A gait laboratory studies how much help a weak knee needs in walking and in rising from a chair or a lunge. It needs a powered knee orthosis for the right leg: a device strapped to thigh and shin that bends and straightens the knee beside the wearer's own muscles. The wearer's leg carries the body. Hip and ankle stay free, and the arm must swing past the device. The researchers need the true knee angle and an indication of the assisting torque.

It is used indoors, dry, under supervision, against clothing and sweat. Wearers weigh up to 80 kg; a shank and foot held level ask 12 N m. A scan comes with each order. The first leg is about 140 by 160 mm at mid-thigh and 115 by 130 mm at the calf, and its knee is 450 mm above the floor.

The laboratory has a fused 48 V supply, a 10 A amplifier, a controller and a stop button on a bench. One 9 mm screened cable comes from them round the hip.

This is a premium product: function counts before cost. The maker is a small machine shop with milling and turning, and has the usual suppliers of sheet work, castings, mouldings, printed parts, textiles, gears and electronics.

| Target | Limit |
|---|---|
| Number | 5 a year |
| Torque for strides and rising | 15 N m; 27 N m peak |
| Speed, unloaded | 400°/s |
| Supply and rated power | 48 V, 150 W |
| Knee travel | straight to at least 100° |
| Travel limits | each settable inward by at least 30° |
| Control fault at full speed | knee not driven past straight |
| Unpowered | wearer can move the knee |
| Standing out from the leg's side | 80 mm at most |
| Reach from knee axis, cable apart | 400 mm up, 400 mm down |
| Mass on the leg | 3 kg at most |
| Metal that can be touched | 48 °C at most |
| Pads | removable for washing |

**Design reasoning**

**What the knee asks of the motor**

I start with torque and speed. 400°/s is 67 rpm. A small 48 V brushless motor of 150 W runs at 8,700 rpm, so I need about 130 to 1. At the straps the load is mild: 27 N m on a strap 330 mm below the knee is 27 / 0.33 = 82 N. The hard part is to house the drive within 80 mm of the leg's side.

The obvious place for a gear motor is on the knee axis. But a 42 mm gearhead is 56 mm long, the 36 mm motor 54 and its encoder 7: 117 mm, before any housing. That fails. So the motor lies along the outside of the thigh, and the torque has to turn a right angle at the knee.

A bevel pair would do that. A steel crown wheel 75 mm across and 10 mm thick weighs about 350 g before it is lightened, it needs a greased case, and its backlash would blur the torque signal. I choose ropes. A 24 mm drum on the gearhead winds one rope in and pays the other out, two idlers turn them toward the knee, and they pull an aluminium sector of 75 mm pitch diameter. The ratio is 41 × 75 / 24 = 128, which gives 8,700 / 128 = 68 rpm, or 407°/s. With 80 per cent efficiency in the gearhead and 93 in the ropes, 0.16 N m at the motor gives 0.16 × 128 × 0.74 = 15 N m. At 5.5 A instead of 3 A it gives about 27. The gearhead then carries 27 / (3.125 × 0.93) = 9.3 N m of its rated 18. An encoder on the motor and a magnetic sensor on the knee axle differ by the ropes' stretch and the gearhead's play and twist, and that difference indicates torque.

The knee itself is a plain hinge. A four-bar would follow the real knee more closely, but it would need a moving centre for the ropes. Straps and soft tissue take up the difference.

**Keeping two ropes tight**

At 27 N m the ropes differ by 27 / 0.0375 = 720 N. The slack one must not go loose, so their tensions must add up to more than that. I set the sum at 1,050 N: 525 each at rest, 885 and 165 at the peak. Braided UHMWPE of 2 mm breaks at about 5 kN; I take the low-creep, pre-stretched grade.

Fixed ends would lose this preload as the rope beds in. Instead both ropes end on one small capstan on the sector, and they turn it the same way. Its torque is the sum of the tensions times 6 mm, 6.3 N m, whatever the knee is doing. A coil spring of 380 N on a 16.5 mm lever balances it. The knee's torque therefore does not work the spring. The travel covers roughly 2 mm of set in the two ropes together; then the capstan is wound in again with a 13 mm spanner.

No rope end is fastened by friction; only the capstan's own cone is. Each has a knot inside the drum, behind at least three dead turns, and a spliced eye round the capstan's neck. A printed sleeve round the drum keeps turns from climbing over each other.

The preload has a price. When the drive flexes the knee, the tight rope leaves the drum close to the gearhead, and the shaft takes about 700 N across, which is its rating. A bearing at the drum's nose takes the rest. The preload can go no higher with this gearhead. There is no margin: the shaft's exact share depends on where the drum's hub bears on it, and must be worked out before release. If it is above the rating, the preload must come down or a stronger gearhead go in.

**One block from drive to hinge**

The ropes pull the sector toward the hip with 1,050 N, and the drum and idlers take the reaction. I want most of that loop closed in one piece, so the joint head is a single 7075 billet part: a 46 mm barrel for the drum, two ears for the idlers and a fork for the knee. A bolted fork would put joints into the loop and lose the alignment of the bores. At five a year, milling from solid needs no tooling, whereas a casting would need a pattern and the same finish machining.

The knee runs in two flanged PTFE-lined bushes. The ropes' plane lies between them, so the outer one takes 564 N of their pull on 10 × 6 mm, 9 MPa. The straps' pull, about 82 mm to the side, adds up to 82 × 82 / 27 = 249 N. Each idler runs on an 8 mm needle bearing. Flange, gear tube and motor sleeve are turned 6061; the gear tube also carries the motor's heat away.

A 7075 plate, 40 by 6 mm, joins the head to the thigh shell. Where its two rows of windows cut it, 27 N m gives 27,000 × 20 / 23,300 = 23 MPa. The shin bar, also 7075, carries the sector and enters the shin shell with three 10 mm pegs.

**Stops that suit each wearer**

An 8 mm pin in the fork's inner arm meets two blocks on the sector's back. A row of threads lets each block move in 15° steps: extension can end at 0 to 45°, flexion at 120 to 60°. A polyurethane buffer touches about 6° early, and a steel collar then makes the hard stop. I estimate 150 N m at the knee in a full-speed fault, which is 150 / 0.032 = 4.7 kN on the pin.

**Shells to a scan**

Each wearer has another leg, so a mould for laminate would serve once. I have the shells sintered in PA12 straight from the scan. A single 3 mm nylon skin is too limp. Two 1.5 mm skins in a wall about 8 mm thick, which varies with the leg, ribbed every 32 mm and closed along the rim, are about fourteen times as stiff in bending for the same skin material. This asks for ways out for the powder: vents in the rim, later covered by foam strip, and 10 mm holes in the inner skin. Stainless plates spread the screws' load. Felt liners stick on hook dots, and peel off to be washed and to bare the screws. The foam strip meets sweat too, and a glued one couldn't be taken off for washing; so it has a loop backing and lies on hook tape along the rim, 4 mm thick in all. Three straps hold the shin and two the thigh; each runs through a wire loop and back on to its own loop face.

**Wires**

The bench cable enters an M16 gland behind the motor, with a tie inside to take a pull. A round board there joins it to motor and encoder. The knee sensor sits on the fixed inner arm, and its lead runs in a channel of the thigh plate, so no wire crosses the moving knee.

**Putting it together**

The motor unit is built first, with both ropes knotted and wound on the open drum. The sleeve goes over them, and the unit slides into the head while the ropes' eyes are led out through the ears. Idlers follow, then the sector with its shin bar, spring and stops, then the axle from the leg's side. The ropes are tensioned before the shells go on. Resetting them later needs only the outer face of the sector.

**Check against the brief**

- 15 and 27 N m: not yet shown, and meant for strides and rising only. The sums give 15.2 and 27.9, but on estimated efficiencies; the torque must be measured on a bench, and a stronger motor chosen if it falls short. Past about 105° the bending torque falls by up to 1.5 N m, because that rope then runs straight to the capstan on a shorter lever. As the winding warms, current folds back to about 10 N m; that figure is an estimate to be tested. A shank and foot held level ask 12, so the drive can't hold them for long. The brief sets no time for a hold: the laboratory must be asked, and a long one needs better cooling or a larger motor.
- 400°/s: met, 407. Supply: met at the rated load, 48 V and 150 W; short peaks draw more, within the 10 A amplifier.
- Travel: missed at the straight end. The hard stops lie at 0 and 120°, but the buffer takes an estimated 1.5 J over the last 6°, which asks up to 2 × 1.5 / 0.105 = 29 N m. The knee moves freely only from 6 to 114°. At the extension stop, wherever it is set, a hydraulic damper must replace the buffer: it yields to a slow knee and brakes a fast one. Limits: met, 45° and 60° inward.
- Fault: missed by calculation; to be tested on a dummy leg. The pegs would press the nylon at about 60 MPa, more than it should carry for long, and the pin's edge in the head and the knee axle's shank come near yield. Without the drive's 27 N m, the shells would still give 123 / 27 × 2 to 3° = 9 to 14°, and let the leg past straight. The damper must first take the 11 J of shank and foot (½ × 0.45 kg m² × 7²), and start well before the buffer's 6°, over which 11 / 0.105 is still 105 N m. Its stroke and place, its drag on a brisk stride, and the load left on pegs, pin and axle must be worked out.
- Unpowered movement: there is no brake and the gearing can be driven backward; the effort is to be tested. For the same reason an unpowered knee is not held. A power cut could drop a wearer who is rising: every trial needs an overhead harness.
- Standing out: met, 72 mm at the flange (28 outside the drive's axis, 44 in to the leg); damper and guard must stay within 80 too.
- Reach: met, about 350 mm up and 360 down. Hip and ankle free: not shown. The shin shell ends 90 mm above the floor, near the ankle bones; both shells' ends must be checked on the scan and cut back where they touch.
- Mass: 2.55 kg estimated, within 3 kg, but damper and guard come on top and may add 0.45 kg at most; to be weighed.
- 48 °C: to be tested, with the current fold-back.
- Washing: met; the three liners and both edge strips peel off.
- Sweat: missed on the metal. Flange, motor sleeve, sector, shin bar, rope clamps and stop blocks are still bare aluminium and must be anodised, with their fits masked.
- Angle and torque signals: provided; accuracy to be tested. I expect the shells to give 2 to 3° at 27 N m, which the knee sensor does not see. The controller corrects for it from the torque signal, calibrated on each wearer. The gearhead's play must be measured and allowed for in that signal.
- Five a year: met, with no casting or injection moulds. Cost: not costed.

The trade-off I like least is the open joint: rope and sector can pinch a finger. It stays a laboratory device, worn under supervision. That doesn't make it safe to touch, which is missed: a removable guard must cover ropes, idlers and sector, and clear the whole travel. It has to close the ropes' inner side as well as the outer, in room that the damper also needs, so the two must be laid out together. The idlers' slots also leave thin lands in the head, little over a millimetre at one screw hole. Their stress under the idlers' load must be worked out, and that screw moved away from the slot, or the barrel's wall made thicker, if it is too high.

Damper and guard aren't in the model that follows. Nobody should wear it before both of them and the harness are in place and the fault test on the dummy leg is passed.

design.py (build123d, millimetres) builds the pieces and their assembly, and ends with product, the parts list, where each made piece names the folder of its shop programs. Its other words: bodies: what moves as one, the first standing still; joins: how the copies of a body hold; joints: a tree, each at 0 in the pose drawn; holds_by: the pair that keeps a setting, or hand, or load; flexible: thin and springy; stops: copies that meet at the end of a range; couples: gears, screws, belts and cables; springs: their two ends; cables: drawn only; order: each copy with the way it comes from, and how far; show: about six seconds of the product at work; stands: false if it is held, hung or bolted down; mounted: what a wall, door or bench holds; bends: pressed aside as the other moves; in_place: wound, tied or threaded where it sits; yearly: how many are made in a year; spec: the ratings, loads, sizes and flows of such a product; drives: what moves each axis; tools: tool points with their payload; unit: two parts of one bought reducer or screw. Part 1 of 3:

FILE: design.py
"""Powered knee orthosis for the right leg.

A gear motor lies along the outside of the thigh and turns a drum. Two ropes leave the drum,
pass over two idlers and pull a sector on the shin: 41 x 75 / 24 = 128 to 1, 27 N m at the knee.
Rope and sector run in the open and can pinch: it is a laboratory device, worn under supervision.
"""
import functools
import math

from build123d import *


# ---- Pose. Thigh and shin have their origin on the knee axis in the plane of the ropes:
# x along the limb toward the foot, y toward the leg, z to the front of the leg.
KNEE_HEIGHT = 316
THIGH_SLOPE = 10
FLEXION = 110
FULL_FLEXION = 120

# ---- Drive. Stations are distances from the knee axis toward the hip.
DRIVE_OFFSET = 19  # the drive's axis lies so far in front of the knee axis
RADIAL_ANGLES = (35, 125, 215, 305)  # screws round the barrel and the gear tube, from the outside toward the front
FIT, TIGHT, PRESS = 0.04, 0.01, 0.02  # play of a spigot in its bore; a k6 seat in its bearing; an N7 bore round a bearing or a dowel
LEAD_IN, EASE = 0.5, 0.3  # chamfers
END_PLAY = 0.2

HEAD_FRONT, HEAD_REAR, HEAD_D = 42, 104, 46
HEAD_BORE, HEAD_WALL, NOSE_HOLE = 39, 8, 16
HEAD_SCREW_AT = 100
WINDOW_AT, WINDOW = 77, (35, 16)
PAD_Y, PAD_REAR, PAD_W, PAD_BLEND = 28.5, 94, 32, 4  # seat of the thigh plate
PAD_SCREWS_AT, PAD_DOWELS_AT, PAD_ROW = (52, 86), (61, 77), 10
PAD_WINDOW_AT, PAD_WINDOW = 72, (36, 11)
EAR_LEAN, EAR_R, EAR_REACH = 20, 11, 26
EAR_OUT, EAR_IN, EAR_SLOT = 10.5, 10.5, 9.5  # cheeks' faces from the ear's middle, and the gap between them
EAR_SLOT_FLOOR = 13  # under the idler's axis
IDLERS = {"upper": (53, 1, (30, 76)), "lower": (85, -1, (67, 98))}  # station, side, the slot's ends
IDLER_YAW = {"upper": 5, "lower": 4.5}  # each idler is swung about the rope from the drum until its groove points at the sector
IDLER_SCREW_AT, IDLER_SCREW_SEAT = {"upper": 10.2, "lower": 9.1}, 12.2  # the head's top from the idler's middle, and the recess that it lies in
FORK_OUT, FORK_IN, FORK_BACK = -10, 11, 23  # y of the two cheeks, and of the inner arm's back
OUTER_ARM_R, OUTER_ARM_ROOT, OUTER_ARM_SWEEP = 11.5, (1, 31), 110  # end, z at the root, radius of its hollow upper edge, half that of the lower one
INNER_ARM_R = 13
CROWN_R, CROWN_ROOT, CROWN_TIP = 17, (-4, 16), (-3, 0)  # the outer arm's round back: (y, z) of its axis
DISH_Y, DISH_D, DISH_SLOPE = -16.5, 21, 25  # dished seat round the pivot

# ---- Stops. Two blocks on the sector's back meet a pin in the inner arm: its buffer 6 degrees before the limit, its steel collar at the limit, never past straight.
# A fault at 400 degrees a second brings 11 J, which shells and straps spring: 150 N m with the drive, 4.7 kN on the pin, 3.6 kN on a screw that shears at 6.4.
STOP_R, STOP_ANGLE, STOP_PIN = 32, 146, (8, 18)
STOP_COLLAR, STOP_PLAY = (14, 2.6), 0.4  # on the pin's free end; its gap to the sector
BUFFER, BUFFER_BORE = (19, 5), 7.7  # polyurethane, 90 Shore A, 4 % tight on its pin, shut in by the collar; it takes about 1.5 J
BLOCK_R, BLOCK_ARC, BLOCK_T, BLOCK_REACH = (25, 38), 38, 7.6, 29  # the last: degrees from a block's middle to the pin, with the collar in its seat
BLOCK_SCREW_R, BLOCK_HOLE, BLOCK_SCREW_SEAT, BLIND_M4 = 33, 4.1, (7.5, 4), (7.5, 8.6)
STOP_STEP, STOP_PLACES = 15, (4, 5)  # each block is moved along a row of threads to suit the wearer: extension ends at 0 to 45 degrees, flexion at 120 to 60

FLANGE_D, FLANGE_T, FLANGE_RECESS = 56, 9, 3
SPIGOT_L, SPIGOT_BORE = 8, 27
RING_SCREWS, RING_R, RING_SEAT, RING_SINK = 16, 23, 4.3, 2.2
TUBE_FRONT = HEAD_REAR + FLANGE_T - FLANGE_RECESS
TUBE_D, TUBE_L, TUBE_SCREW_AT, SPOT_FACE = 50, 81, 184, (5.5, 0.4)
TUBE_BORE, TUBE_WALL, RING_THREAD = 42.4, 7, (5, 6)
SLEEVE_FRONT = TUBE_FRONT + TUBE_L
SLEEVE_D, SLEEVE_L, COLLAR = 42, 106, (46, 2)
TAIL_L, TAIL_D, TAIL_R = 31, 20, 60  # the ogive at the rear
SCALLOP_ANGLE, SCALLOP_H, SCALLOP_FROM, SCALLOP_R = 110, 15, 83, 20  # thumb flat on the tail
SLEEVE_BORE, SLEEVE_SPIGOT, SLEEVE_ROOM, SLEEVE_NECK = 37, 14, (68, 80, 97), 24
GROMMET_AT, GROMMET, GROMMET_SEAT = 253, (3, 5, 8, 1.5), 10  # for the knee sensor's lead: bore, hole, flanges, panel
GLAND_THREAD, GLAND_AF, GLAND_H, CABLE_D = (16, 1.5, 6), 18, 21, 9
JACKET_END = SLEEVE_FRONT + SLEEVE_L - 18
TIE, TIE_HEAD = (3.6, 1.2), (6.4, 6.2, 4.6)  # round the jacket, inside the tail: it takes a pull off the plugs
CABLE_WAY = (((-371, 0, 14), (-1, 0, -0.1)), ((-437, 5, 9), (-1, 0.15, -0.05)), ((-493, 20, 10), (-1, 0.4, 0.05)), ((-536, 45, 13), (-1, 0.9, 0.15)),
             ((-551, 65, 17), (-0.45, 1, 0.15)), ((-556, 85, 19), (0, 1, 0)))  # round the hip

GEARHEAD_FRONT = TUBE_FRONT + TUBE_WALL
GEARHEAD_D, GEARHEAD_L, GEAR_RATIO = 42, 56, 41
PILOT, FACE_R = (25, 2), 17.5  # the gearhead's front: pilot, circle of its four M4
SHAFT_D, SHAFT_L, KEY, KEY_AT, KEYWAY_DEPTH = 12, 25, (4, 16), 104, 1.8  # DIN 6885 key
MOTOR_FRONT = GEARHEAD_FRONT + GEARHEAD_L
MOTOR_D, MOTOR_L, MOTOR_SHAFT, SUN = 36, 54, 5, (8, 9)
MOTOR_REAR = MOTOR_FRONT + MOTOR_L
ENCODER_D, ENCODER_L = 22, 7
POST_R, POST_L = 14.5, 10  # the junction board's two spacers
JUNCTION_D, JUNCTION_T, JUNCTION_NOTCH = 36, 1.6, (7, 4)
JUNCTION_TOP = MOTOR_REAR + POST_L + JUNCTION_T
SOCKETS = {"motor": (0, -8.1), "phases": (0, -0.2), "signals": (0, 7.6), "hall": (10, -0.6), "encoder": (-10, -7.5), "knee": (-10, 0)}
PHASE_PITCH, POWER_SOCKET_H, SIGNAL_SOCKET_H = 3, 8.5, 4.3  # Micro-Fit 3.0; JST SH and GH
CORE_D, RIBBON_T, LEAD_D, PAIRS_D = 1.6, 1, 2, 4

# ---- Rope stage. Each rope has a stopper knot inside the drum, passes over its idler and the sector's rim, and ends in a spliced eye on the tensioner.
# A spring turns the tensioner and so keeps the sum of both at 1050 N: 525 N each at rest, 885 and 165 N at 27 N m.
ROPE_D = 2  # braided UHMWPE of the low-creep grade, pre-stretched, 5 kN
GROOVE_R, GROOVE_FLARE, LIP_R = 1.2, 25, 0.4  # of idlers and sector; the flare is each flank's
DRUM_D, DRUM_PITCH, DRUM_ROOT, DRUM_TIP = 24, 3, 21.8, 1  # left-hand 60 degree groove
DRUM_GROOVES, DRUM_BODY, DRUM_END = (58, 98), 21.5, GEARHEAD_FRONT - 2 * PILOT[1]
DRUM_TAKE_OFF, DRUM_TURNS, UPPER_TURNS = 64.1, 10, 4.5  # where the upper run leaves; whole turns to the lower run; turns to the cross hole
CROSS_HOLE, KNOT_ROOM = 3, (10, 74)  # a rope enters from each side, after three and a half dead turns or more; the knots lie in a bore that ends at this station
DRUM_BORE, DRUM_FLOOR = SHAFT_D + 0.02, GEARHEAD_FRONT - SHAFT_L - END_PLAY  # the drum runs in its nose bearing and floats, keyed, on the gearhead's shaft
CHIP_GROOVE = (16.4, 93, KEY_AT - KEY[1] / 2)  # run-out of the keyway
NOSE_BEARING = (10, 22, 6)  # 6900: tight on the drum, sliding in the head
NOSE_SEAT, NOSE_DEPTH = NOSE_BEARING[1] + PRESS, NOSE_BEARING[2] + END_PLAY
KEEPER_BORE, KEEPER_D, KEEPER_L, KEEPER_COLLAR = 27, 30, 44, (38, 2)
KEEPER_SCREW_R, KEEPER_SCREWS, KEEPER_THREAD = 17, (100, 260), (7, 8)
IDLER_D, IDLER_PITCH_D, IDLER_W = 20.5, 18, 8.2
NEEDLES, IDLER_SLEEVE_BORE, IDLER_SLEEVE_L = (8, 12, 8), 5.2, EAR_SLOT - FIT  # HK0808
THRUST_WASHER = (8.1, 15, 0.5)  # one on each side of an idler
SECTOR_R, SECTOR_PITCH_R, SECTOR_OUT, SECTOR_IN, SECTOR_CHAMFER = 39.5, 37.5, 7, 3, 1.5
SECTOR_WINDOW_R, SECTOR_WINDOW_W, SECTOR_WINDOW_ARC, SECTOR_WINDOWS = 24, 11, 40, (108, 184, 260)
SECTOR_HOLE_R, SECTOR_SCREW_ANGLE, SPARE_HOLES = 29.5, 60, (149, 222)
BLIND_SCREW, SECTOR_DOWEL = (32.5, 326), (-12, 7)  # radius and angle of the shin bar's second screw
TENSIONER_AT, TENSIONER_HEAD, TENSIONER_POCKET = 31.5, (13, 4), 17  # the head is a hexagon, and stands above the clamps and their screws
TENSIONER_BARREL, BARREL_TOP = 10, 4.3  # a capstan for both ropes, with half a turn of each on it; a further half turn takes up 38 mm
HORNS, NOTCH, NECK_L = (16, 2.5), 4.6, 4.5  # each rope passes between the two horns, and its eye lies round the neck above them
HORN_TOP = BARREL_TOP + HORNS[1]
TENSIONER_TOP = HORN_TOP + NECK_L + TENSIONER_HEAD[1]
TENSIONER_BORE, TENSIONER_PLAY = 12, 0.06  # in sector and shin bar; only foot and journal are greased
TENSIONER_FOOT = TENSIONER_BORE - TENSIONER_PLAY
CONE_L, CONE_SEAT, CONE_ANGLE = 3, 3.4, 12  # a class 10.9 screw, tightened to 5.5 N m, draws its degreased cone into the take-up arm
CLAMP_ROW, CLAMP_SCREWS, CLAMP = 14, 9, (15, 9, 2.5)
CHANNEL_W = 3
CHANNEL_BEND = (TENSIONER_BARREL + ROPE_D) / 2  # the ropes' radius on the tensioner, and where the upper one turns into the channel
CHANNEL_AT = TENSIONER_AT - CHANNEL_BEND
CHANNEL_DEPTH = SECTOR_OUT + GROOVE_R
GROOVE_FLOOR = SECTOR_PITCH_R - ROPE_D / 2  # each rope leaves the rim over a bend that begins flush with it, and so lies on no edge
RUN_OFF, MOUTH_R = 18, 4  # degrees from the tensioner to the lower rope's bend; the groove's lip runs out in a hollow at both bends

# ---- Take-up, between sector and shin bar. After 2.2 mm of set the idle rope still has 20 N at 27 N m
SPRING_WIRE, SPRING_D, SPRING_COILS, SPRING_FREE, SPRING_L = 2.4, 13, 7, 36.9, 27.5  # 40 N/mm, 380 N as set
SPRING_ANGLE, SPRING_SEAT, SPRING_DEPTH = 20, (-16.5, -2), 4  # its lean; its seat on the arm, from the tensioner's axis; its axis behind the ropes' plane
SPRING_ROOM, SPRING_WINDOW, SPRING_RELIEF, SPRING_STROKE = 14, 11.4, 4, 5  # the window in the shin bar's back is narrower than the spring, and so keeps it in
SPRING_RECESS = SECTOR_IN - SPRING_DEPTH + SPRING_D / 2 + EASE  # in the sector's back
TAKE_UP_TRAVEL, TAKE_UP_POCKET = (-2, 11), 4.5  # degrees from where it is set
TAKE_UP_HUB, TAKE_UP_REACH, TAKE_UP_TIP, TAKE_UP_LUG = 16, 23, 1.2, (15, 6)  # the lug meets the pocket's sides at both ends of the travel

# ---- Knee
KNEE_BUSH, KNEE_FLANGE, FLANGE_SEAT = (10, 12, 7), (18, 1), 18.5  # PTFE-lined, in H7 bores: 8.4 kN at rest and 3.4 kN swinging, against 1.1 kN at the peak
INNER_BUSH_Y, JOURNAL_D, AXLE_D = 18.5, KNEE_BUSH[0] - PRESS, 8  # the inner flange's back; the axle in bushes and shin bar; in sector and spacer
AXLE_FLATS, AXLE_SLOT = 8.5, (14, 1.5)  # two flats key the axle, and so the magnet, into the sector's back
AXLE_HEAD, MAGNET = (16, 1.5), (6, 2.5)  # the magnet is magnetised across
AXLE_Y = INNER_BUSH_Y + END_PLAY / 2
JOURNAL_L, AXLE_L = AXLE_Y - SECTOR_IN + AXLE_SLOT[1], AXLE_Y - DISH_Y - END_PLAY
SPACER_L, END_WASHER = END_PLAY / 2 - DISH_Y - SECTOR_OUT, (15, 1.5)
BAR_T, BAR_HUB_R, BAR_LOBE_R = 6, 21.5, BLOCK_R[1]
BAR_SHOULDER, BAR_TONGUE, BAR_CORNER = (57, 42), (87, 19), 3.5  # (reach, width)
SHOULDER_PEGS = ((49, 11), (49, -11))
BAR_HOLES, BAR_HOLE_D = ((51, 4), (51, -4)), 2.5  # at the tongue's root
TONGUE_PEG, PEG_D, PEG_L = (74, 0), 10, 5.4  # three pegs take the torque into the shell; they are shorter than its wall, so the screws clamp it
PEG_SEAT = 9.95  # reamed in the shell: the pegs sit tight
PEGS = (*SHOULDER_PEGS, TONGUE_PEG)
BAR_BACK = SECTOR_IN + BAR_T
TAKE_UP_FACES = (-SECTOR_IN - END_PLAY, END_PLAY - SECTOR_IN - TAKE_UP_POCKET, -BAR_BACK - PEG_L)  # the arm's front and back, and its journal's end
SENSOR_ANGLE, SENSOR_R, SENSOR_L, SENSOR_T = 155, 10.5, 27, 1
SENSOR_SCREWS, SENSOR_SOCKET, CAP_WALL = ((14, 7), (14, -7)), 22.5, 1.3

# ---- Thigh plate and the anchors in the shells
PLATE_FRONT, PLATE_REAR, PLATE_W, PLATE_T, PLATE_CORNER = 44, 204, 40, 6, 10
PLATE_SCREWS_AT, PLATE_WINDOWS_AT, PLATE_WINDOW, LEAD_CHANNEL = (110, 196), (134, 172), (30, 7), (5, 3)  # the channel passes the lead's plug
ANCHOR_T, ANCHOR_MARGIN, THIGH_ANCHOR_Y, SHIN_ANCHOR_Y, SHIN_ANCHOR_REACH = 2, 5.5, 38.5, 15, 84
TONGUE_RIM, RIM_BLEND = 3, 2.5
BOSS_MARGIN, SOLID_MARGIN, KEY_HOLE = 3, 6, 6  # a key reaches the thigh anchor's screws through holes in the inner wall

# ---- Shells. Rows are (x, y0, y1, z0, z1): a face is an ellipse at each x.
# Each shell is a box section of two skins, closed along its rim and ribbed between: it is that which keeps it from twisting.
SKIN, RIB, RIB_PITCH, RIM, VENT = 1.5, 1.5, 32, 3, 12
RIBS = {"thigh": (-300, 8), "shin": (38, 10)}  # the first one's x, and their number; between them the powder leaves by vents in the rim
ESCAPE, ESCAPE_ANGLES = 10, {"thigh": (-22, 27, 68, 110, 150), "shin": (22, -25, -70, -115)}  # and by a row of holes in each cell's inner skin, so that air blows through
LINER_T, PADDING = 4, 4
# The outer faces
THIGH_ROWS = ((-380, 29, 208, -98, 90), (-340, 30, 206, -94, 96), (-300, 31, 204, -90, 103), (-260, 33, 200, -84, 109), (-220, 35, 195, -77, 114),
              (-180, 36, 189, -70, 116), (-140, 38, 182, -64, 113), (-100, 38, 178, -60, 118), (-60, 36, 176, -57, 126), (-20, 34, 176, -55, 126))
SHIN_ROWS = ((-20, 27, 148, -55, 69), (20, 21, 146, -64, 66), (60, 13, 146, -79, 62), (100, 11, 146, -93, 57), (140, 15, 145, -93, 51), (180, 20, 142, -84, 45),
             (220, 24, 138, -74, 39), (260, 29, 135, -65, 33), (300, 35, 133, -59, 28), (340, 39, 132, -53, 26), (380, 38, 134, -53, 28))
# Both inner faces, on which the wearer bears, lie on one straight leg, whose knee is on the hinge's axis
LEG_ROWS = ((-380, 36, 201, -91, 83), (-340, 37, 199, -87, 89), (-300, 39, 196, -83, 94), (-260, 41, 191, -77, 97), (-220, 43, 185, -70, 97),
            (-180, 44, 178, -63, 94), (-140, 45, 169, -57, 88), (-100, 44, 159, -53, 80), (-60, 40, 149, -50, 71), (-20, 35, 142, -49, 63),
            (20, 29, 139, -57, 59), (60, 22, 138, -70, 55), (100, 21, 138, -83, 50), (140, 25, 137, -83, 44), (180, 29, 135, -75, 38),
            (220, 32, 131, -66, 32), (260, 36, 128, -58, 26), (300, 42, 126, -52, 21), (340, 46, 125, -46, 19), (380, 45, 127, -46, 21))
FLARE_ROWS = ((-100, 44, 164, -53, 98), (-60, 43, 167, -50, 114), (-20, 41, 169, -48, 121))  # the thigh's brim flares clear of the leg and its kneecap
# Trim lines seen along the knee axis, (x, z, corner radius): the outer side, then the inner side
THIGH_BRIM = ((-34, 62, 30), (-105, 146, 5), (-326, 146, 5), (-338, 70, 150))
THIGH_TRIM = ((*THIGH_BRIM, (-353, 0, 90), (-326, -64, 25), (-230, -60, 200), (-140, -42, 150), (-48, 6, 40), (-30, 32, 18)),
              (*THIGH_BRIM[:3], (-338, 70, 20), (-306, 48, 25), (-306, 16, 10), (-200, 16, 400), (-30, 34, 18)))  # cut back at the crotch
SHIN_BRIM = ((356, -110, 5), (114, -110, 5), (100, -76, 40), (60, -48, 60))
SHIN_TRIM = ((*SHIN_BRIM, (29, -16, 30), (28, 25, 14), (-8, 27, 5), (-4, 38, 8), (50, 45, 120), (180, 15, 400), (300, 9, 500), (356, 11, 12)),
             (*SHIN_BRIM, (6, -12, 8), (20, 4, 8), (49, -16, 60), (100, -41, 80), (220, -39, 400), (356, -31, 12)))  # behind the calf's widest line, so that the leg goes in; a springy tongue carries the upper strap
THIGH_MIDDLE, SHIN_MIDDLE = 112, 82
# Liners: the middle of the plane that trims each, its lean about x and y, and its length
LINERS = {"thigh": ((-218, 108, 32), (43, -5), 222), "calf": ((232, 78, -30), (160, 3), 226), "fibula": ((74, 33, -12), (90, 0), 76)}

# ---- Straps: x, width, then angles round the leg from the outside toward the front: tab's screw, loop, strap's screw
WEBBING, STRAP_GAP, FOLD_R, STRAP_END, STRAP_FLAT = 1.5, 0.4, 1.6, 11, 7
HEM_FOLD, HEM_BEND, HEM_GAP = 16, 4, 3  # a strap's fixed end is folded back so far beyond its screw, and box-stitched to itself over 50 mm or more
HOOK_T = WEBBING  # a strap's outer face is loop velour; it is turned back through its wire loop, and the hook tape sewn on its tail grips that face
STRAPS = {"upper": ("shin", 35, 35, 29, 50, 194), "middle": ("shin", 197, 30, -12, 31, 215), "lower": ("shin", 330, 30, -17, 37, 228),
          "hip": ("thigh", -288, 35, -24, -50, -198), "thigh": ("thigh", -196, 35, -27, -55, -198)}
BINDINGS = [(name, part) for name in STRAPS for part in ("tab", "strap")]
LOOP_WIRE, LOOP_SPAN, LOOP_CORNER, LOOP_PLAY = 3, 11, 3, 4
BINDING_HEAD, BINDING_D, BINDING_SCREW_L, BINDING_BOSS, BINDING_REACH = (10, 1.2), 5, 4, 14, 20
BINDING_POST, DOUBLED, SQUEEZE = 6, 2 * WEBBING + 0.1, 0.6  # a post's length; the two layers under each screw, and what it squeezes them by

# ---- Screws: clearance hole, pitch; heads as (across, high, key)
DOWEL, DOWEL_HOLE = (4, 10), 7.5
M2_THREAD, M4_THREAD, AXLE_THREAD = (5.5, 7), (7.2, 8.5), (10.5, 13)  # tapped, and drilled, so deep
# Every screw into metal is set with medium threadlocker.
CLEAR = {2: 2.4, 2.5: 2.9, 3: 3.4, 4: 4.5, 5: 5.5}
PITCH = {2: 0.4, 2.5: 0.45, 3: 0.5, 4: 0.7, 5: 0.8}
CAP_HEAD = {2: (3.8, 2, 1.5), 2.5: (4.5, 2.5, 2), 4: (7, 4, 3)}
BUTTON_HEAD = {2.5: (4.7, 1.4, 1.5), 3: (5.7, 1.65, 2), 4: (7.6, 2.2, 2.5)}
SUNK_HEAD = {4: (8.96, 2.48, 2.5), 5: (11.2, 3.1, 3)}

UP = (Align.CENTER, Align.CENTER, Align.MIN)
DOWN = (Align.CENTER, Align.CENTER, Align.MAX)
THIGH = Pos(0, 0, KNEE_HEIGHT) * Rot(0, THIGH_SLOPE, 0)
SHIN = THIGH * Rot(0, FLEXION, 0)


# ---------------------------------------------------------------- places
def polar(radius, angle):
    return Vector(radius, 0).rotate(Axis.Z, angle)


def station(at):
    """Square to the drive: x to the outside, y to the front, z toward the hip."""
    return Plane((-at, 0, DRIVE_OFFSET), x_dir=(0, -1, 0), z_dir=(-1, 0, 0))


def radial(at, radius, angle):
    """On a barrel along z, facing outward."""
    return Plane(polar(radius, angle) + Vector(0, 0, at), x_dir=(0, 0, 1), z_dir=polar(1, angle))


def outward(y):
    """Square to the knee axis and seen from outside, so that a sketch reads (x, z)."""
    return Plane.XZ.offset(-y)


def inward(y, x=0, z=0):
    """Square to the knee axis, facing the leg."""
    return Plane((x, y, z), x_dir=(1, 0, 0), z_dir=(0, 1, 0))


def ear_plane(name):
    """The middle of an ear: y up it, z outward. The plane touches the drum."""
    at, side, _ = IDLERS[name]
    out = polar(1, side * EAR_LEAN)
    centre = out * DRUM_D / 2 + polar(EAR_REACH, side * (EAR_LEAN + 90))
    drive = station(at)
    return Plane(drive.from_local_coords(centre), x_dir=(side, 0, 0), z_dir=drive.from_local_coords(out) - drive.origin)


def idler_plane(name):
    """The middle of an idler: y up its ear, z outward along its axis. Both of its rope's runs lie in this plane."""
    side = IDLERS[name][1]
    entry = Pos(-side * IDLER_PITCH_D / 2, 0, 0)
    return Plane(ear_plane(name).location * entry * Rot(0, IDLER_YAW[name], 0) * entry.inverse())


def stop_centre():
    return polar(STOP_R, STOP_ANGLE)


def block_angles():
    """The middles of the extension block and of the flexion block, set for the whole range."""
    return STOP_ANGLE - BLOCK_REACH, STOP_ANGLE + FULL_FLEXION + BLOCK_REACH


def block_screws(angle=0):
    return [polar(BLOCK_SCREW_R, angle + side * STOP_STEP / 2) for side in (-1, 1)]


def block_threads():
    return [polar(BLOCK_SCREW_R, angle + way * (k - 0.5) * STOP_STEP) for angle, way, places in zip(block_angles(), (1, -1), STOP_PLACES) for k in range(places + 1)]


def sector_screws():
    return polar(SECTOR_HOLE_R, SECTOR_SCREW_ANGLE), polar(*BLIND_SCREW)


def take_up_place():
    """On the tensioner's axis; y runs along the spring."""
    return Pos(TENSIONER_AT, 0) * Rot(0, 0, SPRING_ANGLE)


def bush_seats():
    """Under the flanges of the knee's outer and inner bush."""
    return outward(DISH_Y + KNEE_FLANGE[1]), inward(INNER_BUSH_Y - KNEE_FLANGE[1])


def sensor_plane():
    """On the back of the inner arm: x along the arm, z toward the leg."""
    along = polar(1, SENSOR_ANGLE)
    return Plane((0, FORK_BACK, 0), x_dir=(along.X, 0, along.Y), z_dir=(0, 1, 0))


def plate_holes(stations):
    return [(-at, DRIVE_OFFSET + side * PAD_ROW) for at in stations for side in (1, -1)]


def plate_dowels():
    return [(-at, DRIVE_OFFSET + side * PAD_ROW) for at, side in zip(PAD_DOWELS_AT, (1, -1))]


def clamp_screws():
    return [(CHANNEL_AT + along * CLAMP_SCREWS / 2, side * CLAMP_ROW) for side in (1, -1) for along in (1, -1)]


def channel_bend():
    """Centre of the bend by which the upper run leaves the rim."""
    x = CHANNEL_AT - CHANNEL_BEND
    return Vector(x, math.sqrt((GROOVE_FLOOR + CHANNEL_W / 2 - CHANNEL_BEND) ** 2 - x**2))


def run_off_bend():
    """Centre of the bend by which the lower run leaves the rim; it is as round as the tensioner's barrel."""
    return polar(GROOVE_FLOOR - TENSIONER_BARREL / 2, -RUN_OFF)


def groove_angle(at):
    """Where the drum's groove passes a station; the upper run leaves it square to its ear."""
    return EAR_LEAN - 360 * (at - DRUM_TAKE_OFF) / DRUM_PITCH


def drum_wraps():
    """For each run, the station at which it comes out of the cross hole, and that at which it leaves the drum."""
    hole = DRUM_TAKE_OFF + DRUM_PITCH * UPPER_TURNS
    return {"upper": (hole, DRUM_TAKE_OFF), "lower": (hole + DRUM_PITCH / 2, DRUM_TAKE_OFF + DRUM_PITCH * (DRUM_TURNS + 2 * EAR_LEAN / 360))}


def cross_hole():
    """At its mouth on the drum, facing outward; it ends in the groove half a turn on."""
    a, b = (polar(DRUM_D / 2, groove_angle(at)) + Vector(0, 0, at - DRUM_TAKE_OFF) for at, _ in drum_wraps().values())
    return Plane(a, z_dir=a - b)


def keeper_screws():
    return [polar(KEEPER_SCREW_R, a) for a in KEEPER_SCREWS]


# ---------------------------------------------------------------- shared features
def turned(*corners, mode=Mode.ADD):
    """Revolves an outline of (diameter, z) about the z axis."""
    with BuildSketch(Plane.XZ) as half:
        Polygon(*[(d / 2, z) for d, z in corners], align=None)
    revolve(half.sketch, axis=Axis.Z, mode=mode)


def drilled(d, depth, full=None):
    """A blind hole down from z = 0 with the drill's point; a tapped one is drawn at its thread's size to depth, and drilled on to full."""
    core = d - PITCH[d] if full else d
    with BuildPart() as hole:
        turned((0, 0), (d, 0), (d, -depth), *([(core, -depth), (core, -full)] if full else []), (0, -(full or depth) - 0.3 * core))
    return hole.part


def blind_m4():
    """Down from z = 0, with a flat floor, which leaves the sector's face whole."""
    (depth, full), core = BLIND_M4, 4 - PITCH[4]
    with BuildPart() as hole:
        turned((0, 0), (4, 0), (4, -depth), (core, -depth), (core, -full), (0, -full))
    return hole.part


def countersunk(d, depth):
    with BuildPart() as hole:
        turned((0, 0), (SUNK_HEAD[d][0], 0), (CLEAR[d], (CLEAR[d] - SUNK_HEAD[d][0]) / 2), (CLEAR[d], -depth), (0, -depth))
    return hole.part


def lead_in(d, size=LEAD_IN):
    """Chamfers the mouth of a bore that goes down from z = 0."""
    Cone(d / 2, d / 2 + size, size, align=DOWN, mode=Mode.SUBTRACT)


def rounded(corners):
    """A closed outline through (x, y, corner radius)."""
    with BuildSketch() as outline:
        Polygon(*[c[:2] for c in corners], align=None)
        for x, y, radius in corners:
            fillet(outline.vertices().sort_by_distance((x, y, 0))[0], radius)
    return outline.sketch


def socket(af, top, depth):
    with BuildSketch(Plane.XY.offset(top)) as hexagon:
        RegularPolygon(af / 2, 6, major_radius=False)
    extrude(hexagon.sketch, amount=-depth, mode=Mode.SUBTRACT)


# ---------------------------------------------------------------- joint head
def outer_arm_outline():
    low, high = OUTER_ARM_ROOT
    top, bottom = polar(OUTER_ARM_R, 72), polar(OUTER_ARM_R, 252)
    with BuildSketch() as outline:
        with BuildLine():
            RadiusArc((-HEAD_FRONT, high), top, -OUTER_ARM_SWEEP)
            ThreePointArc(top, (OUTER_ARM_R, 0), bottom)
            RadiusArc(bottom, (-HEAD_FRONT, low), -OUTER_ARM_SWEEP * 2)
            Line((-HEAD_FRONT, low), (-HEAD_FRONT, high))
        make_face()
    return outline.sketch


def inner_arm_outline():
    root = [Vector(-HEAD_FRONT, DRIVE_OFFSET + side * PAD_W / 2) for side in (1, -1)]
    touch = [polar(INNER_ARM_R, math.degrees(math.atan2(p.Y, p.X) - side * math.acos(INNER_ARM_R / p.length))) for p, side in zip(root, (1, -1))]
    with BuildSketch() as outline:
        with BuildLine():
            Polyline(touch[0], *root, touch[1])
            ThreePointArc(touch[1], (INNER_ARM_R, 0), touch[0])
        make_face()
    return outline.sketch


def crown_plane():
    root = Vector(-HEAD_FRONT, *CROWN_ROOT)
    return Plane(root, x_dir=None, z_dir=Vector(0, *CROWN_TIP) - root)


def outer_arm():
    rise = -CROWN_ROOT[0] + CROWN_R + DISH_Y + 1
    with BuildPart() as dish:
        turned((0, 0), (DISH_D, 0), (DISH_D + 2 * rise / math.tan(math.radians(DISH_SLOPE)), rise), (0, rise))
    with BuildPart() as arm:
        with BuildSketch(outward(FORK_OUT)):
            add(outer_arm_outline())
        extrude(amount=CROWN_R)
        with Locations(crown_plane()):
            Cylinder(CROWN_R, 4 * HEAD_FRONT, mode=Mode.INTERSECT)
        with Locations(outward(DISH_Y)):
            add(dish.part, mode=Mode.SUBTRACT)
    return arm.part


def ear():
    with BuildPart() as block:
        with BuildSketch(Plane.XY.offset(-EAR_IN)):
            Circle(EAR_R)
            Rectangle(2 * EAR_R, EAR_REACH, align=(Align.CENTER, Align.MAX))
        extrude(amount=EAR_IN + EAR_OUT)
    return block.part


def ear_slot(name):
    """The gap between an ear's cheeks, which also lets the rope out of the barrel: its floor and its length."""
    at, side, ends = IDLERS[name]
    idler = idler_plane(name)
    return Plane(idler.from_local_coords((side * (at - sum(ends) / 2), -EAR_SLOT_FLOOR, 0)), x_dir=idler.x_dir, z_dir=idler.y_dir), ends[1] - ends[0]


@functools.cache
def make_joint_head():
    with BuildPart() as head:
        with Locations(station(HEAD_FRONT)):
            Cylinder(HEAD_D / 2, HEAD_REAR - HEAD_FRONT, align=UP)
        with BuildSketch(station(HEAD_FRONT)) as pad:
            Circle(HEAD_D / 2)
            Rectangle(PAD_Y, PAD_W, align=(Align.MAX, Align.CENTER))
            fillet(pad.vertices().filter_by(lambda v: -PAD_Y < v.X < 0), PAD_BLEND)
        extrude(amount=PAD_REAR - HEAD_FRONT)
        with Locations(*[ear_plane(name) for name in IDLERS]):
            add(ear())
        # fork
        add(outer_arm())
        with BuildSketch(outward(FORK_BACK)):
            add(inner_arm_outline())
        extrude(amount=FORK_BACK - FORK_IN)
        # room for the drum, seat of its nose bearing, side window
        with Locations(station(HEAD_FRONT + HEAD_WALL)):
            Cylinder(HEAD_BORE / 2, HEAD_REAR, align=UP, mode=Mode.SUBTRACT)
            Cylinder(NOSE_SEAT / 2, NOSE_DEPTH, align=DOWN, mode=Mode.SUBTRACT)
            Cylinder(NOSE_HOLE / 2, HEAD_WALL, align=DOWN, mode=Mode.SUBTRACT)
            lead_in(NOSE_SEAT)
        with Locations(station(HEAD_REAR)):
            lead_in(HEAD_BORE)
        with BuildSketch(outward(0)):
            with Locations((-WINDOW_AT, DRIVE_OFFSET)):
                SlotOverall(*WINDOW)
        extrude(amount=HEAD_D, mode=Mode.SUBTRACT)
        with BuildSketch(outward(0)):
            with Locations((-PAD_WINDOW_AT, DRIVE_OFFSET)):
                SlotOverall(*PAD_WINDOW)
        extrude(amount=-PAD_Y, mode=Mode.SUBTRACT)
        # idler slots and their screws
        for name in IDLERS:
            floor, length = ear_slot(name)
            with BuildSketch(floor):
                SlotOverall(length, EAR_SLOT)
            extrude(amount=EAR_SLOT_FLOOR + EAR_R + 1, mode=Mode.SUBTRACT)
            with Locations(idler_plane(name).offset(IDLER_SCREW_AT[name])):
                Cylinder(IDLER_SCREW_SEAT / 2, EAR_SLOT, align=UP, mode=Mode.SUBTRACT)
                add(countersunk(5, IDLER_SCREW_AT[name]), mode=Mode.SUBTRACT)
                Cylinder(2.5, EAR_OUT + EAR_IN + 1, align=DOWN, mode=Mode.SUBTRACT)
        # the knee's bushes, bored in line, each with a seat for its flange
        with Locations(outward(0)):
            Cylinder(KNEE_BUSH[1] / 2, 2 * PAD_Y, mode=Mode.SUBTRACT)
        with Locations(*bush_seats()):
            Cylinder(FLANGE_SEAT / 2, HEAD_WALL, align=UP, mode=Mode.SUBTRACT)
            lead_in(KNEE_BUSH[1], KNEE_FLANGE[1])
        with Locations(inward(FORK_BACK, stop_centre().X, stop_centre().Y)):
            Cylinder((STOP_PIN[0] - PRESS) / 2, FORK_BACK - FORK_IN, align=DOWN, mode=Mode.SUBTRACT)
        with Locations(*[sensor_plane() * Pos(*at) for at in SENSOR_SCREWS]):
            add(drilled(2, *M2_THREAD), mode=Mode.SUBTRACT)
        # thigh plate and flange
        with Locations(*[inward(PAD_Y, *at) for at in plate_holes(PAD_SCREWS_AT)]):
            add(drilled(4, *M4_THREAD), mode=Mode.SUBTRACT)
        with Locations(*[inward(PAD_Y, *at) for at in plate_dowels()]):
            add(drilled(DOWEL[0] - PRESS, DOWEL_HOLE), mode=Mode.SUBTRACT)
        with Locations(*[station(HEAD_SCREW_AT).location * radial(0, HEAD_D / 2, a).location for a in RADIAL_ANGLES]):
            Cylinder(CLEAR[4] / 2, HEAD_D - HEAD_BORE, align=DOWN, mode=Mode.SUBTRACT)
    return head.part


# ---------------------------------------------------------------- drive housings
def ring_angles():
    return [(k + 0.5) * 360 / RING_SCREWS for k in range(RING_SCREWS)]


def make_flange():
    spigot, seat = HEAD_BORE - FIT, FLANGE_T - FLANGE_RECESS
    with BuildPart() as flange:
        turned((SPIGOT_BORE, -SPIGOT_L), (spigot - 2 * LEAD_IN, -SPIGOT_L), (spigot, LEAD_IN - SPIGOT_L), (spigot, 0),
               (FLANGE_D - 2, 0), (FLANGE_D, 1), (FLANGE_D, FLANGE_T - 1), (FLANGE_D - 2, FLANGE_T), (TUBE_D + FIT, FLANGE_T), (TUBE_D + FIT, seat),
               (SPIGOT_BORE, seat))
        with Locations(*[Pos(at) * Pos(0, 0, -SPIGOT_L) * Rot(180, 0, 0) for at in keeper_screws()]):
            add(drilled(2, *KEEPER_THREAD), mode=Mode.SUBTRACT)
        with Locations(*[polar(RING_R, a) for a in ring_angles()]):
            Cylinder(CLEAR[2] / 2, FLANGE_T, align=UP, mode=Mode.SUBTRACT)
            Cylinder(RING_SEAT / 2, RING_SINK, align=UP, mode=Mode.SUBTRACT)
        with Locations(*[radial(HEAD_SCREW_AT - HEAD_REAR, HEAD_BORE / 2, a) for a in RADIAL_ANGLES]):
            Cylinder(2, SPIGOT_L, align=DOWN, mode=Mode.SUBTRACT)
    return flange.part


def face_screws():
    return [polar(FACE_R, a) for a in (45, 135, 225, 315)]


def make_gear_tube():
    with BuildPart() as tube:
        turned((PILOT[0], 0), (TUBE_D - 2 * LEAD_IN, 0), (TUBE_D, LEAD_IN), (TUBE_D, TUBE_L - LEAD_IN), (TUBE_D - 2 * LEAD_IN, TUBE_L),
               (TUBE_BORE + 2 * LEAD_IN, TUBE_L), (TUBE_BORE, TUBE_L - LEAD_IN), (TUBE_BORE, TUBE_WALL),
               (PILOT[0] + 2 * LEAD_IN, TUBE_WALL), (PILOT[0], TUBE_WALL - LEAD_IN))
        with Locations(*[Pos(at) * Rot(180, 0, 0) for at in face_screws()]):
            add(countersunk(4, TUBE_WALL), mode=Mode.SUBTRACT)
        with Locations(*[Pos(polar(RING_R, a)) * Rot(180, 0, 0) for a in ring_angles()]):
            add(drilled(2, *RING_THREAD), mode=Mode.SUBTRACT)
        with Locations(*[radial(TUBE_SCREW_AT - TUBE_FRONT, TUBE_D / 2, a) for a in RADIAL_ANGLES]):
            Cylinder(CLEAR[2.5] / 2, TUBE_D - TUBE_BORE, align=DOWN, mode=Mode.SUBTRACT)
            Cylinder(SPOT_FACE[0] / 2, SPOT_FACE[1], align=DOWN, mode=Mode.SUBTRACT)
    return tube.part


def grommet_seat():
    return radial(GROMMET_AT - SLEEVE_FRONT, SLEEVE_BORE / 2 + GROMMET[3], 180)


def make_motor_sleeve():
    spigot, (wide, narrow, thread) = (TUBE_BORE - FIT) / 2, SLEEVE_ROOM
    with BuildPart() as sleeve:
        with BuildSketch(Plane.XZ):
            with BuildLine():
                Polyline((TAIL_D / 2, SLEEVE_L), (GLAND_THREAD[0] / 2, SLEEVE_L), (GLAND_THREAD[0] / 2, thread), (SLEEVE_NECK / 2, thread), (SLEEVE_NECK / 2, narrow),
                         (SLEEVE_BORE / 2, wide), (SLEEVE_BORE / 2, LEAD_IN - SLEEVE_SPIGOT), (SLEEVE_BORE / 2 + LEAD_IN, -SLEEVE_SPIGOT),
                         (spigot - LEAD_IN, -SLEEVE_SPIGOT), (spigot, LEAD_IN - SLEEVE_SPIGOT), (spigot, 0), (COLLAR[0] / 2, 0), (COLLAR[0] / 2, COLLAR[1]),
                         (SLEEVE_D / 2, 2 * COLLAR[1]), (SLEEVE_D / 2, SLEEVE_L - TAIL_L))
                RadiusArc((SLEEVE_D / 2, SLEEVE_L - TAIL_L), (TAIL_D / 2, SLEEVE_L), -TAIL_R)
            make_face()
        revolve(axis=Axis.Z)
        with BuildSketch(Plane((0, 0, 0), x_dir=polar(1, SCALLOP_ANGLE), z_dir=polar(1, SCALLOP_ANGLE - 90))):
            with Locations((SCALLOP_H + SCALLOP_R, SCALLOP_FROM + TAIL_L / 2)):
                SlotCenterToCenter(TAIL_L, 2 * SCALLOP_R, rotation=90)
        extrude(amount=SLEEVE_D, both=True, mode=Mode.SUBTRACT)
        with Locations(grommet_seat()):
            Cylinder(GROMMET[1] / 2, SLEEVE_D / 2, mode=Mode.SUBTRACT)
            Cylinder(GROMMET_SEAT / 2, SLEEVE_D / 2, align=UP, mode=Mode.SUBTRACT)
        with Locations(*[radial(TUBE_SCREW_AT - SLEEVE_FRONT, TUBE_BORE / 2, a) for a in RADIAL_ANGLES]):
            Cylinder(1.25, TUBE_BORE - SLEEVE_BORE, align=DOWN, mode=Mode.SUBTRACT)
    return sleeve.part


def make_thigh_plate():
    """Its outer face lies on z = 0; the knee sensor's lead runs in the channel."""
    length, middle = PLATE_REAR - PLATE_FRONT, -(PLATE_REAR + PLATE_FRONT) / 2
    with BuildPart() as plate:
        with BuildSketch():
            with Locations((middle, DRIVE_OFFSET)):
                RectangleRounded(length, PLATE_W, PLATE_CORNER)
            with Locations(*[(-at, DRIVE_OFFSET + side * PAD_ROW) for at in PLATE_WINDOWS_AT for side in (1, -1)]):
                SlotOverall(*PLATE_WINDOW, mode=Mode.SUBTRACT)
            with Locations(*plate_holes(PLATE_SCREWS_AT)):
                Circle(2, mode=Mode.SUBTRACT)
            with Locations(*plate_dowels()):
                Circle((DOWEL[0] + PRESS) / 2, mode=Mode.SUBTRACT)
        extrude(amount=-PLATE_T)
        with Locations((middle, DRIVE_OFFSET)):
            Box(length, *LEAD_CHANNEL, align=DOWN, mode=Mode.SUBTRACT)
        with Locations(*[Pos(*at, -PLATE_T) * Rot(180, 0, 0) for at in plate_holes(PAD_SCREWS_AT)]):
            add(countersunk(4, PLATE_T), mode=Mode.SUBTRACT)
    return plate.part


# ---------------------------------------------------------------- rope stage
def drum_outline():
    """(diameter, station) from the nose round to the hub."""
    shoulder, (first, last) = HEAD_FRONT + HEAD_WALL, DRUM_GROOVES
    nose, seat = shoulder - NOSE_BEARING[2], NOSE_BEARING[0] + TIGHT
    return [(seat - 2 * LEAD_IN, nose), (seat, nose + LEAD_IN), (seat, shoulder), (12.5, shoulder), (12.5, shoulder + 2),
            (DRUM_BODY, shoulder + 3), (DRUM_BODY, first), (DRUM_D, first), (DRUM_D, last), (DRUM_BODY, last), (DRUM_BODY, DRUM_END - LEAD_IN), (DRUM_BODY - 2 * LEAD_IN, DRUM_END)]


@functools.cache
def make_drum():
    """Its origin is at the take-off of the upper run. Each rope's plain end is pushed in at the cross hole, drawn out of the hub, knotted and pulled back; then both are wound on."""
    chip_d, chip_from, chip_to = CHIP_GROOVE
    outline = drum_outline()
    bore = [(DRUM_BORE + 2 * LEAD_IN, DRUM_END), (DRUM_BORE, DRUM_END - LEAD_IN), (DRUM_BORE, chip_to), (chip_d, chip_to), (chip_d, chip_from), (DRUM_BORE, chip_from),
            (DRUM_BORE, DRUM_FLOOR), (KNOT_ROOM[0], DRUM_FLOOR), KNOT_ROOM, (0, KNOT_ROOM[1]), (0, outline[0][1])]
    depth = (DRUM_D - DRUM_ROOT) / 2 + 0.3
    mouth = DRUM_TIP / 2 + depth * math.tan(math.radians(30))
    with BuildPart() as turn_of_groove:
        with BuildLine() as path:
            Helix(DRUM_PITCH, DRUM_PITCH, DRUM_D / 2, lefthand=True)
        with BuildSketch(Plane.XZ):
            Polygon((DRUM_ROOT / 2, -DRUM_TIP / 2), (DRUM_ROOT / 2 + depth, -mouth), (DRUM_ROOT / 2 + depth, mouth), (DRUM_ROOT / 2, DRUM_TIP / 2), align=None)
        sweep(path=path.line, is_frenet=True)
    with BuildPart() as drum:
        turned(*[(d, at - DRUM_TAKE_OFF) for d, at in outline + bore])
        first, last = [(at - DRUM_TAKE_OFF) / DRUM_PITCH for at in DRUM_GROOVES]
        for k in range(math.floor(first) - 1, math.ceil(last) + 1):
            with Locations(Pos(0, 0, k * DRUM_PITCH) * Rot(0, 0, EAR_LEAN)):
                add(turn_of_groove.part, mode=Mode.SUBTRACT)
        with Locations((0, 0, chip_to - DRUM_TAKE_OFF)):
            Box(SHAFT_D / 2 + KEYWAY_DEPTH, KEY[0], DRUM_END - chip_to, align=(Align.MIN, Align.CENTER, Align.MIN), mode=Mode.SUBTRACT)
        with Locations(cross_hole()):
            Cylinder(CROSS_HOLE / 2, 3 * DRUM_D, mode=Mode.SUBTRACT)
    return drum.part


def make_rope_keeper():
    """A sleeve round the wound drum, screwed to the flange's spigot at z = 0. It goes on collar first, so each rope leaves by a slot that is open through the collar."""
    (collar, thick), travel = KEEPER_COLLAR, DRUM_PITCH + ROPE_D
    with BuildPart() as keeper:
        Cylinder(KEEPER_D / 2, KEEPER_L, align=DOWN)
        Cylinder(collar / 2, thick, align=DOWN)
        Cylinder(KEEPER_BORE / 2, KEEPER_L, align=DOWN, mode=Mode.SUBTRACT)
        with Locations(*keeper_screws()):
            Cylinder(CLEAR[2] / 2, thick, align=DOWN, mode=Mode.SUBTRACT)
        for name, (_, side, _) in IDLERS.items():
            ends = drum_wraps()[name][1] - travel - (HEAD_REAR - SPIGOT_L)
            with BuildSketch(Plane.XY.offset(ends).rotated((0, 0, side * EAR_LEAN))):
                with Locations(((DRUM_D + collar) / 2 - ROPE_D, side * collar / 2)):
                    Rectangle(collar, collar)
            extrude(amount=KEEPER_L, mode=Mode.SUBTRACT)
    return keeper.part


def rope_groove(wheel, pitch_r, rim_r):
    """A round-bottomed, flared groove with rounded lips about the z axis, at z = 0."""
    centre, flank = Vector(pitch_r - ROPE_D / 2 + GROOVE_R, 0), polar(rim_r - pitch_r + GROOVE_R, GROOVE_FLARE)
    foot = centre + polar(GROOVE_R, 90 + GROOVE_FLARE)
    lip = foot + flank
    with BuildSketch(Plane.XZ) as groove:
        with BuildLine():
            Polyline(foot, lip, (lip.X, -lip.Y), (foot.X, -foot.Y))
            ThreePointArc((foot.X, -foot.Y), centre - Vector(GROOVE_R, 0), foot)
        make_face()
    revolve(groove.sketch, axis=Axis.Z, mode=Mode.SUBTRACT)
    fillet(wheel.edges().filter_by(GeomType.CIRCLE).filter_by(lambda e: abs(e.radius - rim_r) < 0.01 and abs(e.arc_center.Z) < lip.Y), LIP_R)


def make_idler():
    half, bore = IDLER_W / 2, NEEDLES[1] - PRESS - TIGHT
    with BuildPart() as idler:
        turned((bore, -half), (IDLER_D - 2, -half), (IDLER_D, 1 - half), (IDLER_D, half - 1), (IDLER_D - 2, half), (bore + 2 * EASE, half), (bore, half - EASE))
        rope_groove(idler, IDLER_PITCH_D / 2, IDLER_D / 2)
    return idler.part


def make_idler_sleeve():
    """The needles' inner race, clamped between the cheeks."""
    with BuildPart() as sleeve:
        Cylinder(NEEDLES[0] / 2, IDLER_SLEEVE_L)
        chamfer(sleeve.edges().filter_by(GeomType.CIRCLE), EASE)
        Cylinder(IDLER_SLEEVE_BORE / 2, EAR_SLOT, mode=Mode.SUBTRACT)
    return sleeve.part


def channel_mouth():
    """Where the upper rope leaves the rim, and the angle of that place."""
    bend = channel_bend()
    return bend.normalized() * (GROOVE_FLOOR + CHANNEL_W / 2), math.degrees(math.atan2(bend.Y, bend.X))


def rope_channel():
    """Open to the face, so that the ropes are laid in with the knee together: the tensioner's pocket, and both ropes' ways to it from the rim."""
    bend, (_, angle) = channel_bend(), channel_mouth()
    with BuildSketch() as channel:
        with BuildLine(mode=Mode.PRIVATE) as way:
            CenterArc(bend, CHANNEL_BEND, 0, angle)
        SlotArc(way.line.edge(), CHANNEL_W)
        with Locations(polar(GROOVE_FLOOR + MOUTH_R, angle)):
            Circle(MOUTH_R)
        with Locations((CHANNEL_AT, 0)):
            Rectangle(CHANNEL_W, bend.Y, align=(Align.CENTER, Align.MIN))
        with Locations((TENSIONER_AT + TENSIONER_POCKET / 2, 0)):
            SlotCenterToCenter(TENSIONER_POCKET, TENSIONER_POCKET)
        with Locations(run_off_bend()):
            add(arc_slot(TENSIONER_BARREL / 2 + MOUTH_R, 2 * MOUTH_R, 0, 2 * RUN_OFF))
    return channel.sketch


def spring_room(width):
    """In the take-up's frame: from the spring's fixed end to the end of its stroke."""
    with BuildSketch() as room:
        with Locations((SPRING_SEAT[0], SPRING_SEAT[1] + SPRING_L)):
            Rectangle(width, SPRING_L + SPRING_STROKE, align=(Align.CENTER, Align.MAX))
        fillet(room.vertices().group_by(Axis.Y)[0], SPRING_RELIEF / 2)
        with Locations((SPRING_SEAT[0], SPRING_SEAT[1] + SPRING_L - SPRING_RELIEF / 2)):  # a relief on each side, so that the cutter leaves the seat flat
            SlotCenterToCenter(width, SPRING_RELIEF)
    return room.sketch

def arc_slot(radius, width, angle, arc):
    with BuildSketch() as slot:
        with BuildLine(mode=Mode.PRIVATE) as middle:
            CenterArc((0, 0), radius, angle - arc / 2, arc)
        SlotArc(middle.line.edge(), width)
    return slot.sketch


@functools.cache
def make_sector():
    with BuildPart() as sector:
        with Locations((0, 0, -SECTOR_IN)):
            Cylinder(SECTOR_R, SECTOR_IN + SECTOR_OUT, align=UP)
        chamfer(sector.edges().sort_by(Axis.Z)[-1], SECTOR_CHAMFER)
        rope_groove(sector, SECTOR_PITCH_R, SECTOR_R)
        with BuildSketch(Plane.XY.offset(SECTOR_OUT)):
            Circle(AXLE_D / 2)
            for angle in SECTOR_WINDOWS:
                add(arc_slot(SECTOR_WINDOW_R, SECTOR_WINDOW_W, angle, SECTOR_WINDOW_ARC))
            with Locations(sector_screws()[0]):
                Circle(2)
            with Locations(*[polar(SECTOR_HOLE_R, a) for a in SPARE_HOLES], *clamp_screws()):
                Circle(1.5)
            with Locations((TENSIONER_AT, 0)):
                Circle(TENSIONER_BORE / 2)
        extrude(amount=-SECTOR_IN - SECTOR_OUT, mode=Mode.SUBTRACT)
        with BuildSketch(Plane.XY.offset(SECTOR_OUT)):
            add(rope_channel())
        extrude(amount=-CHANNEL_DEPTH, mode=Mode.SUBTRACT)
        # the back: room for the spring, threads for stop blocks and shin bar, dowel, slot for the axle's flats
        with BuildSketch(Plane.XY.offset(-SECTOR_IN)):
            add(take_up_place() * spring_room(SPRING_ROOM))
        extrude(amount=SPRING_RECESS, mode=Mode.SUBTRACT)
        with Locations(*[Pos(at.X, at.Y, -SECTOR_IN) * Rot(180, 0, 0) for at in (*block_threads(), sector_screws()[1])]):
            add(blind_m4(), mode=Mode.SUBTRACT)
        with Locations(Pos(*SECTOR_DOWEL, -SECTOR_IN) * Rot(180, 0, 0)):
            add(drilled(DOWEL[0] - PRESS, DOWEL_HOLE), mode=Mode.SUBTRACT)
        with BuildSketch(Plane.XY.offset(-SECTOR_IN)):
            SlotOverall(AXLE_SLOT[0], AXLE_FLATS + FIT, rotation=90)
        extrude(amount=AXLE_SLOT[1], mode=Mode.SUBTRACT)
    return sector.part


def make_rope_clamp():
    """The upper one keeps the rope in its channel. With the lower one off, its inner screw goes in so much deeper that it holds the take-up arm while the ropes are set."""
    with BuildPart() as clamp:
        with BuildSketch():
            RectangleRounded(*CLAMP[:2], 3)
            with Locations((CLAMP_SCREWS / 2, 0), (-CLAMP_SCREWS / 2, 0)):
                Circle(CLEAR[3] / 2, mode=Mode.SUBTRACT)
        extrude(amount=CLAMP[2])
    return clamp.part


def cone_d(depth):
    return TENSIONER_FOOT - 2 * depth * math.tan(math.radians(CONE_ANGLE))


def make_tensioner():
    """A capstan; its origin is in the ropes' plane. To set them: turn it back against the spring and catch the arm behind the lower clamp's screw;
    ease the cone, wind in with a 13 mm spanner to 6.3 N m, hold it there and tighten its screw to 5.5 N m. The catching screw then turns out freely."""
    (across, high), (horns, thick), barrel = TENSIONER_HEAD, HORNS, TENSIONER_BARREL
    with BuildPart() as post:
        turned((0, -SECTOR_IN - CONE_L), (cone_d(CONE_L), -SECTOR_IN - CONE_L), (TENSIONER_FOOT, -SECTOR_IN), (TENSIONER_FOOT, -GROOVE_R), (barrel, -GROOVE_R),
               (barrel, BARREL_TOP), (horns, BARREL_TOP), (horns, HORN_TOP), (barrel, HORN_TOP), (barrel, TENSIONER_TOP - high), (0, TENSIONER_TOP - high))
        with BuildSketch(Plane.XY.offset(TENSIONER_TOP)):
            RegularPolygon(across / 2, 6, major_radius=False)
            Circle(across / 2 + LEAD_IN, mode=Mode.INTERSECT)
        extrude(amount=-high)
        with BuildSketch(*[radial(HORN_TOP - thick / 2, barrel / 2 + FIT, a) for a in (0, 180)]):  # the notches leave the horns round ends
            Rectangle(thick, NOTCH + thick)
            with Locations(*[(0, side * (NOTCH + thick) / 2) for side in (1, -1)]):
                Circle(thick / 2, mode=Mode.SUBTRACT)
        extrude(amount=horns, mode=Mode.SUBTRACT)
        with Locations((0, 0, TENSIONER_TOP)):
            add(countersunk(5, 2 * TENSIONER_TOP), mode=Mode.SUBTRACT)
    return post.part


def take_up_outline():
    hub, (reach, width), seat = TAKE_UP_HUB / 2, TAKE_UP_LUG, SPRING_SEAT[1]
    with BuildSketch() as outline:
        Circle(hub)
        Polygon((0, seat), (-TAKE_UP_REACH, seat), (-TAKE_UP_REACH, seat - TAKE_UP_TIP), (SPRING_SEAT[0], -hub), (0, -hub), align=None)
        with Locations(polar(reach / 2, 90 - SPRING_ANGLE)):
            SlotOverall(reach, width, rotation=90 - SPRING_ANGLE)
        fillet(outline.vertices().filter_by(lambda v: abs(Vector(v).length - hub) < 0.01 and v.Y > -hub / 2 and abs(v.Y) > 0.01), 2)
    return outline.sketch


def make_take_up_arm():
    """In the tensioner's frame. It lies in the shin bar's pocket, under the sector, and its journal runs in the bar's boss."""
    front, back, end = TAKE_UP_FACES
    with BuildPart() as arm:
        with BuildSketch(Plane.XY.offset(front)):
            add(take_up_outline())
        extrude(amount=back - front)
        turned((0, back), (TENSIONER_FOOT, back), (TENSIONER_FOOT, end + LEAD_IN), (TENSIONER_FOOT - 2 * LEAD_IN, end), (0, end))
        with Locations((0, 0, -SECTOR_IN)):
            Cone(cone_d(CONE_SEAT) / 2, TENSIONER_FOOT / 2, CONE_SEAT, align=DOWN, mode=Mode.SUBTRACT)
        Cylinder(2.5, -end, align=DOWN, mode=Mode.SUBTRACT)
    return arm.part


def make_take_up_spring():
    return ring(SPRING_D - 2 * SPRING_WIRE, SPRING_D, SPRING_L)


# ---------------------------------------------------------------- knee
def wedge(first, last):
    """All that lies between two angles about the knee axis."""
    with BuildSketch() as fan:
        Polygon((0, 0), *[polar(2 * BAR_LOBE_R, first + (last - first) * k / 4) for k in range(5)], align=None)
    return fan.sketch


def make_stop_block():
    """It lies on the sector's back, at z = 0. Either end has a hollow seat for the collar, so one piece serves for extension and for flexion."""
    with BuildPart() as block:
        with BuildSketch():
            Circle(BLOCK_R[1])
            Circle(BLOCK_R[0], mode=Mode.SUBTRACT)
            add(wedge(-BLOCK_ARC / 2, BLOCK_ARC / 2), mode=Mode.INTERSECT)
            with Locations(*[polar(STOP_R, side * BLOCK_REACH) for side in (1, -1)]):
                Circle(STOP_COLLAR[0] / 2, mode=Mode.SUBTRACT)
            with Locations(*block_screws()):
                Circle(BLOCK_HOLE / 2, mode=Mode.SUBTRACT)
        extrude(amount=-BLOCK_T)
        with Locations(*[(at.X, at.Y, -BLOCK_T) for at in block_screws()]):
            Cylinder(BLOCK_SCREW_SEAT[0] / 2, BLOCK_SCREW_SEAT[1], align=UP, mode=Mode.SUBTRACT)
    return block.part


def shin_bar_outline():
    (first, last), clear = block_angles(), BLOCK_ARC / 2 + 0.5
    with BuildSketch() as outline:
        Circle(BAR_LOBE_R)
        Rectangle(*BAR_SHOULDER, align=(Align.MIN, Align.CENTER))
        Rectangle(*BAR_TONGUE, align=(Align.MIN, Align.CENTER))
        with BuildSketch(mode=Mode.SUBTRACT):  # between the two lobes lie the stop blocks and their pin
            add(wedge(first - clear, last + clear))
            Circle(BAR_HUB_R, mode=Mode.SUBTRACT)
        tips = outline.vertices().filter_by(lambda v: v.X < TENSIONER_AT - 2 and abs(Vector(v).length - BAR_LOBE_R) < 0.01)
        fillet(outline.vertices() - tips, BAR_CORNER)
    return outline.sketch


def take_up_pocket():
    """In the take-up's frame: room for the spring, the hub, the arm's swing and the lug, whose two sides are the stops."""
    (x, y), hub, (reach, width) = SPRING_SEAT, TAKE_UP_HUB / 2 + LEAD_IN, TAKE_UP_LUG
    tip, swung = Vector(x - SPRING_ROOM / 2, 1.5 - hub), [Vector(*p).rotate(Axis.Z, TAKE_UP_TRAVEL[1]) for p in ((x, -hub), (0, -hub))]
    flanks = [[polar(width / 2, 90 - SPRING_ANGLE + a + side * 90) + polar(r, 90 - SPRING_ANGLE + a) for r in (0, reach + LEAD_IN)] for a, side in zip(TAKE_UP_TRAVEL, (-1, 1))]
    with BuildSketch() as pocket:
        add(spring_room(SPRING_ROOM))
        Polygon((0, 0), (tip.X, 0), tip, *swung, align=None)
        Polygon(*flanks[0], *flanks[1][::-1], align=None)
        Circle(hub)
        for corner in (tip, swung[0], *[p for _, end in flanks for p in (end, end / 2)]):
            fillet(pocket.vertices().sort_by_distance(corner)[0], SPRING_RELIEF / 2)
    return pocket.sketch
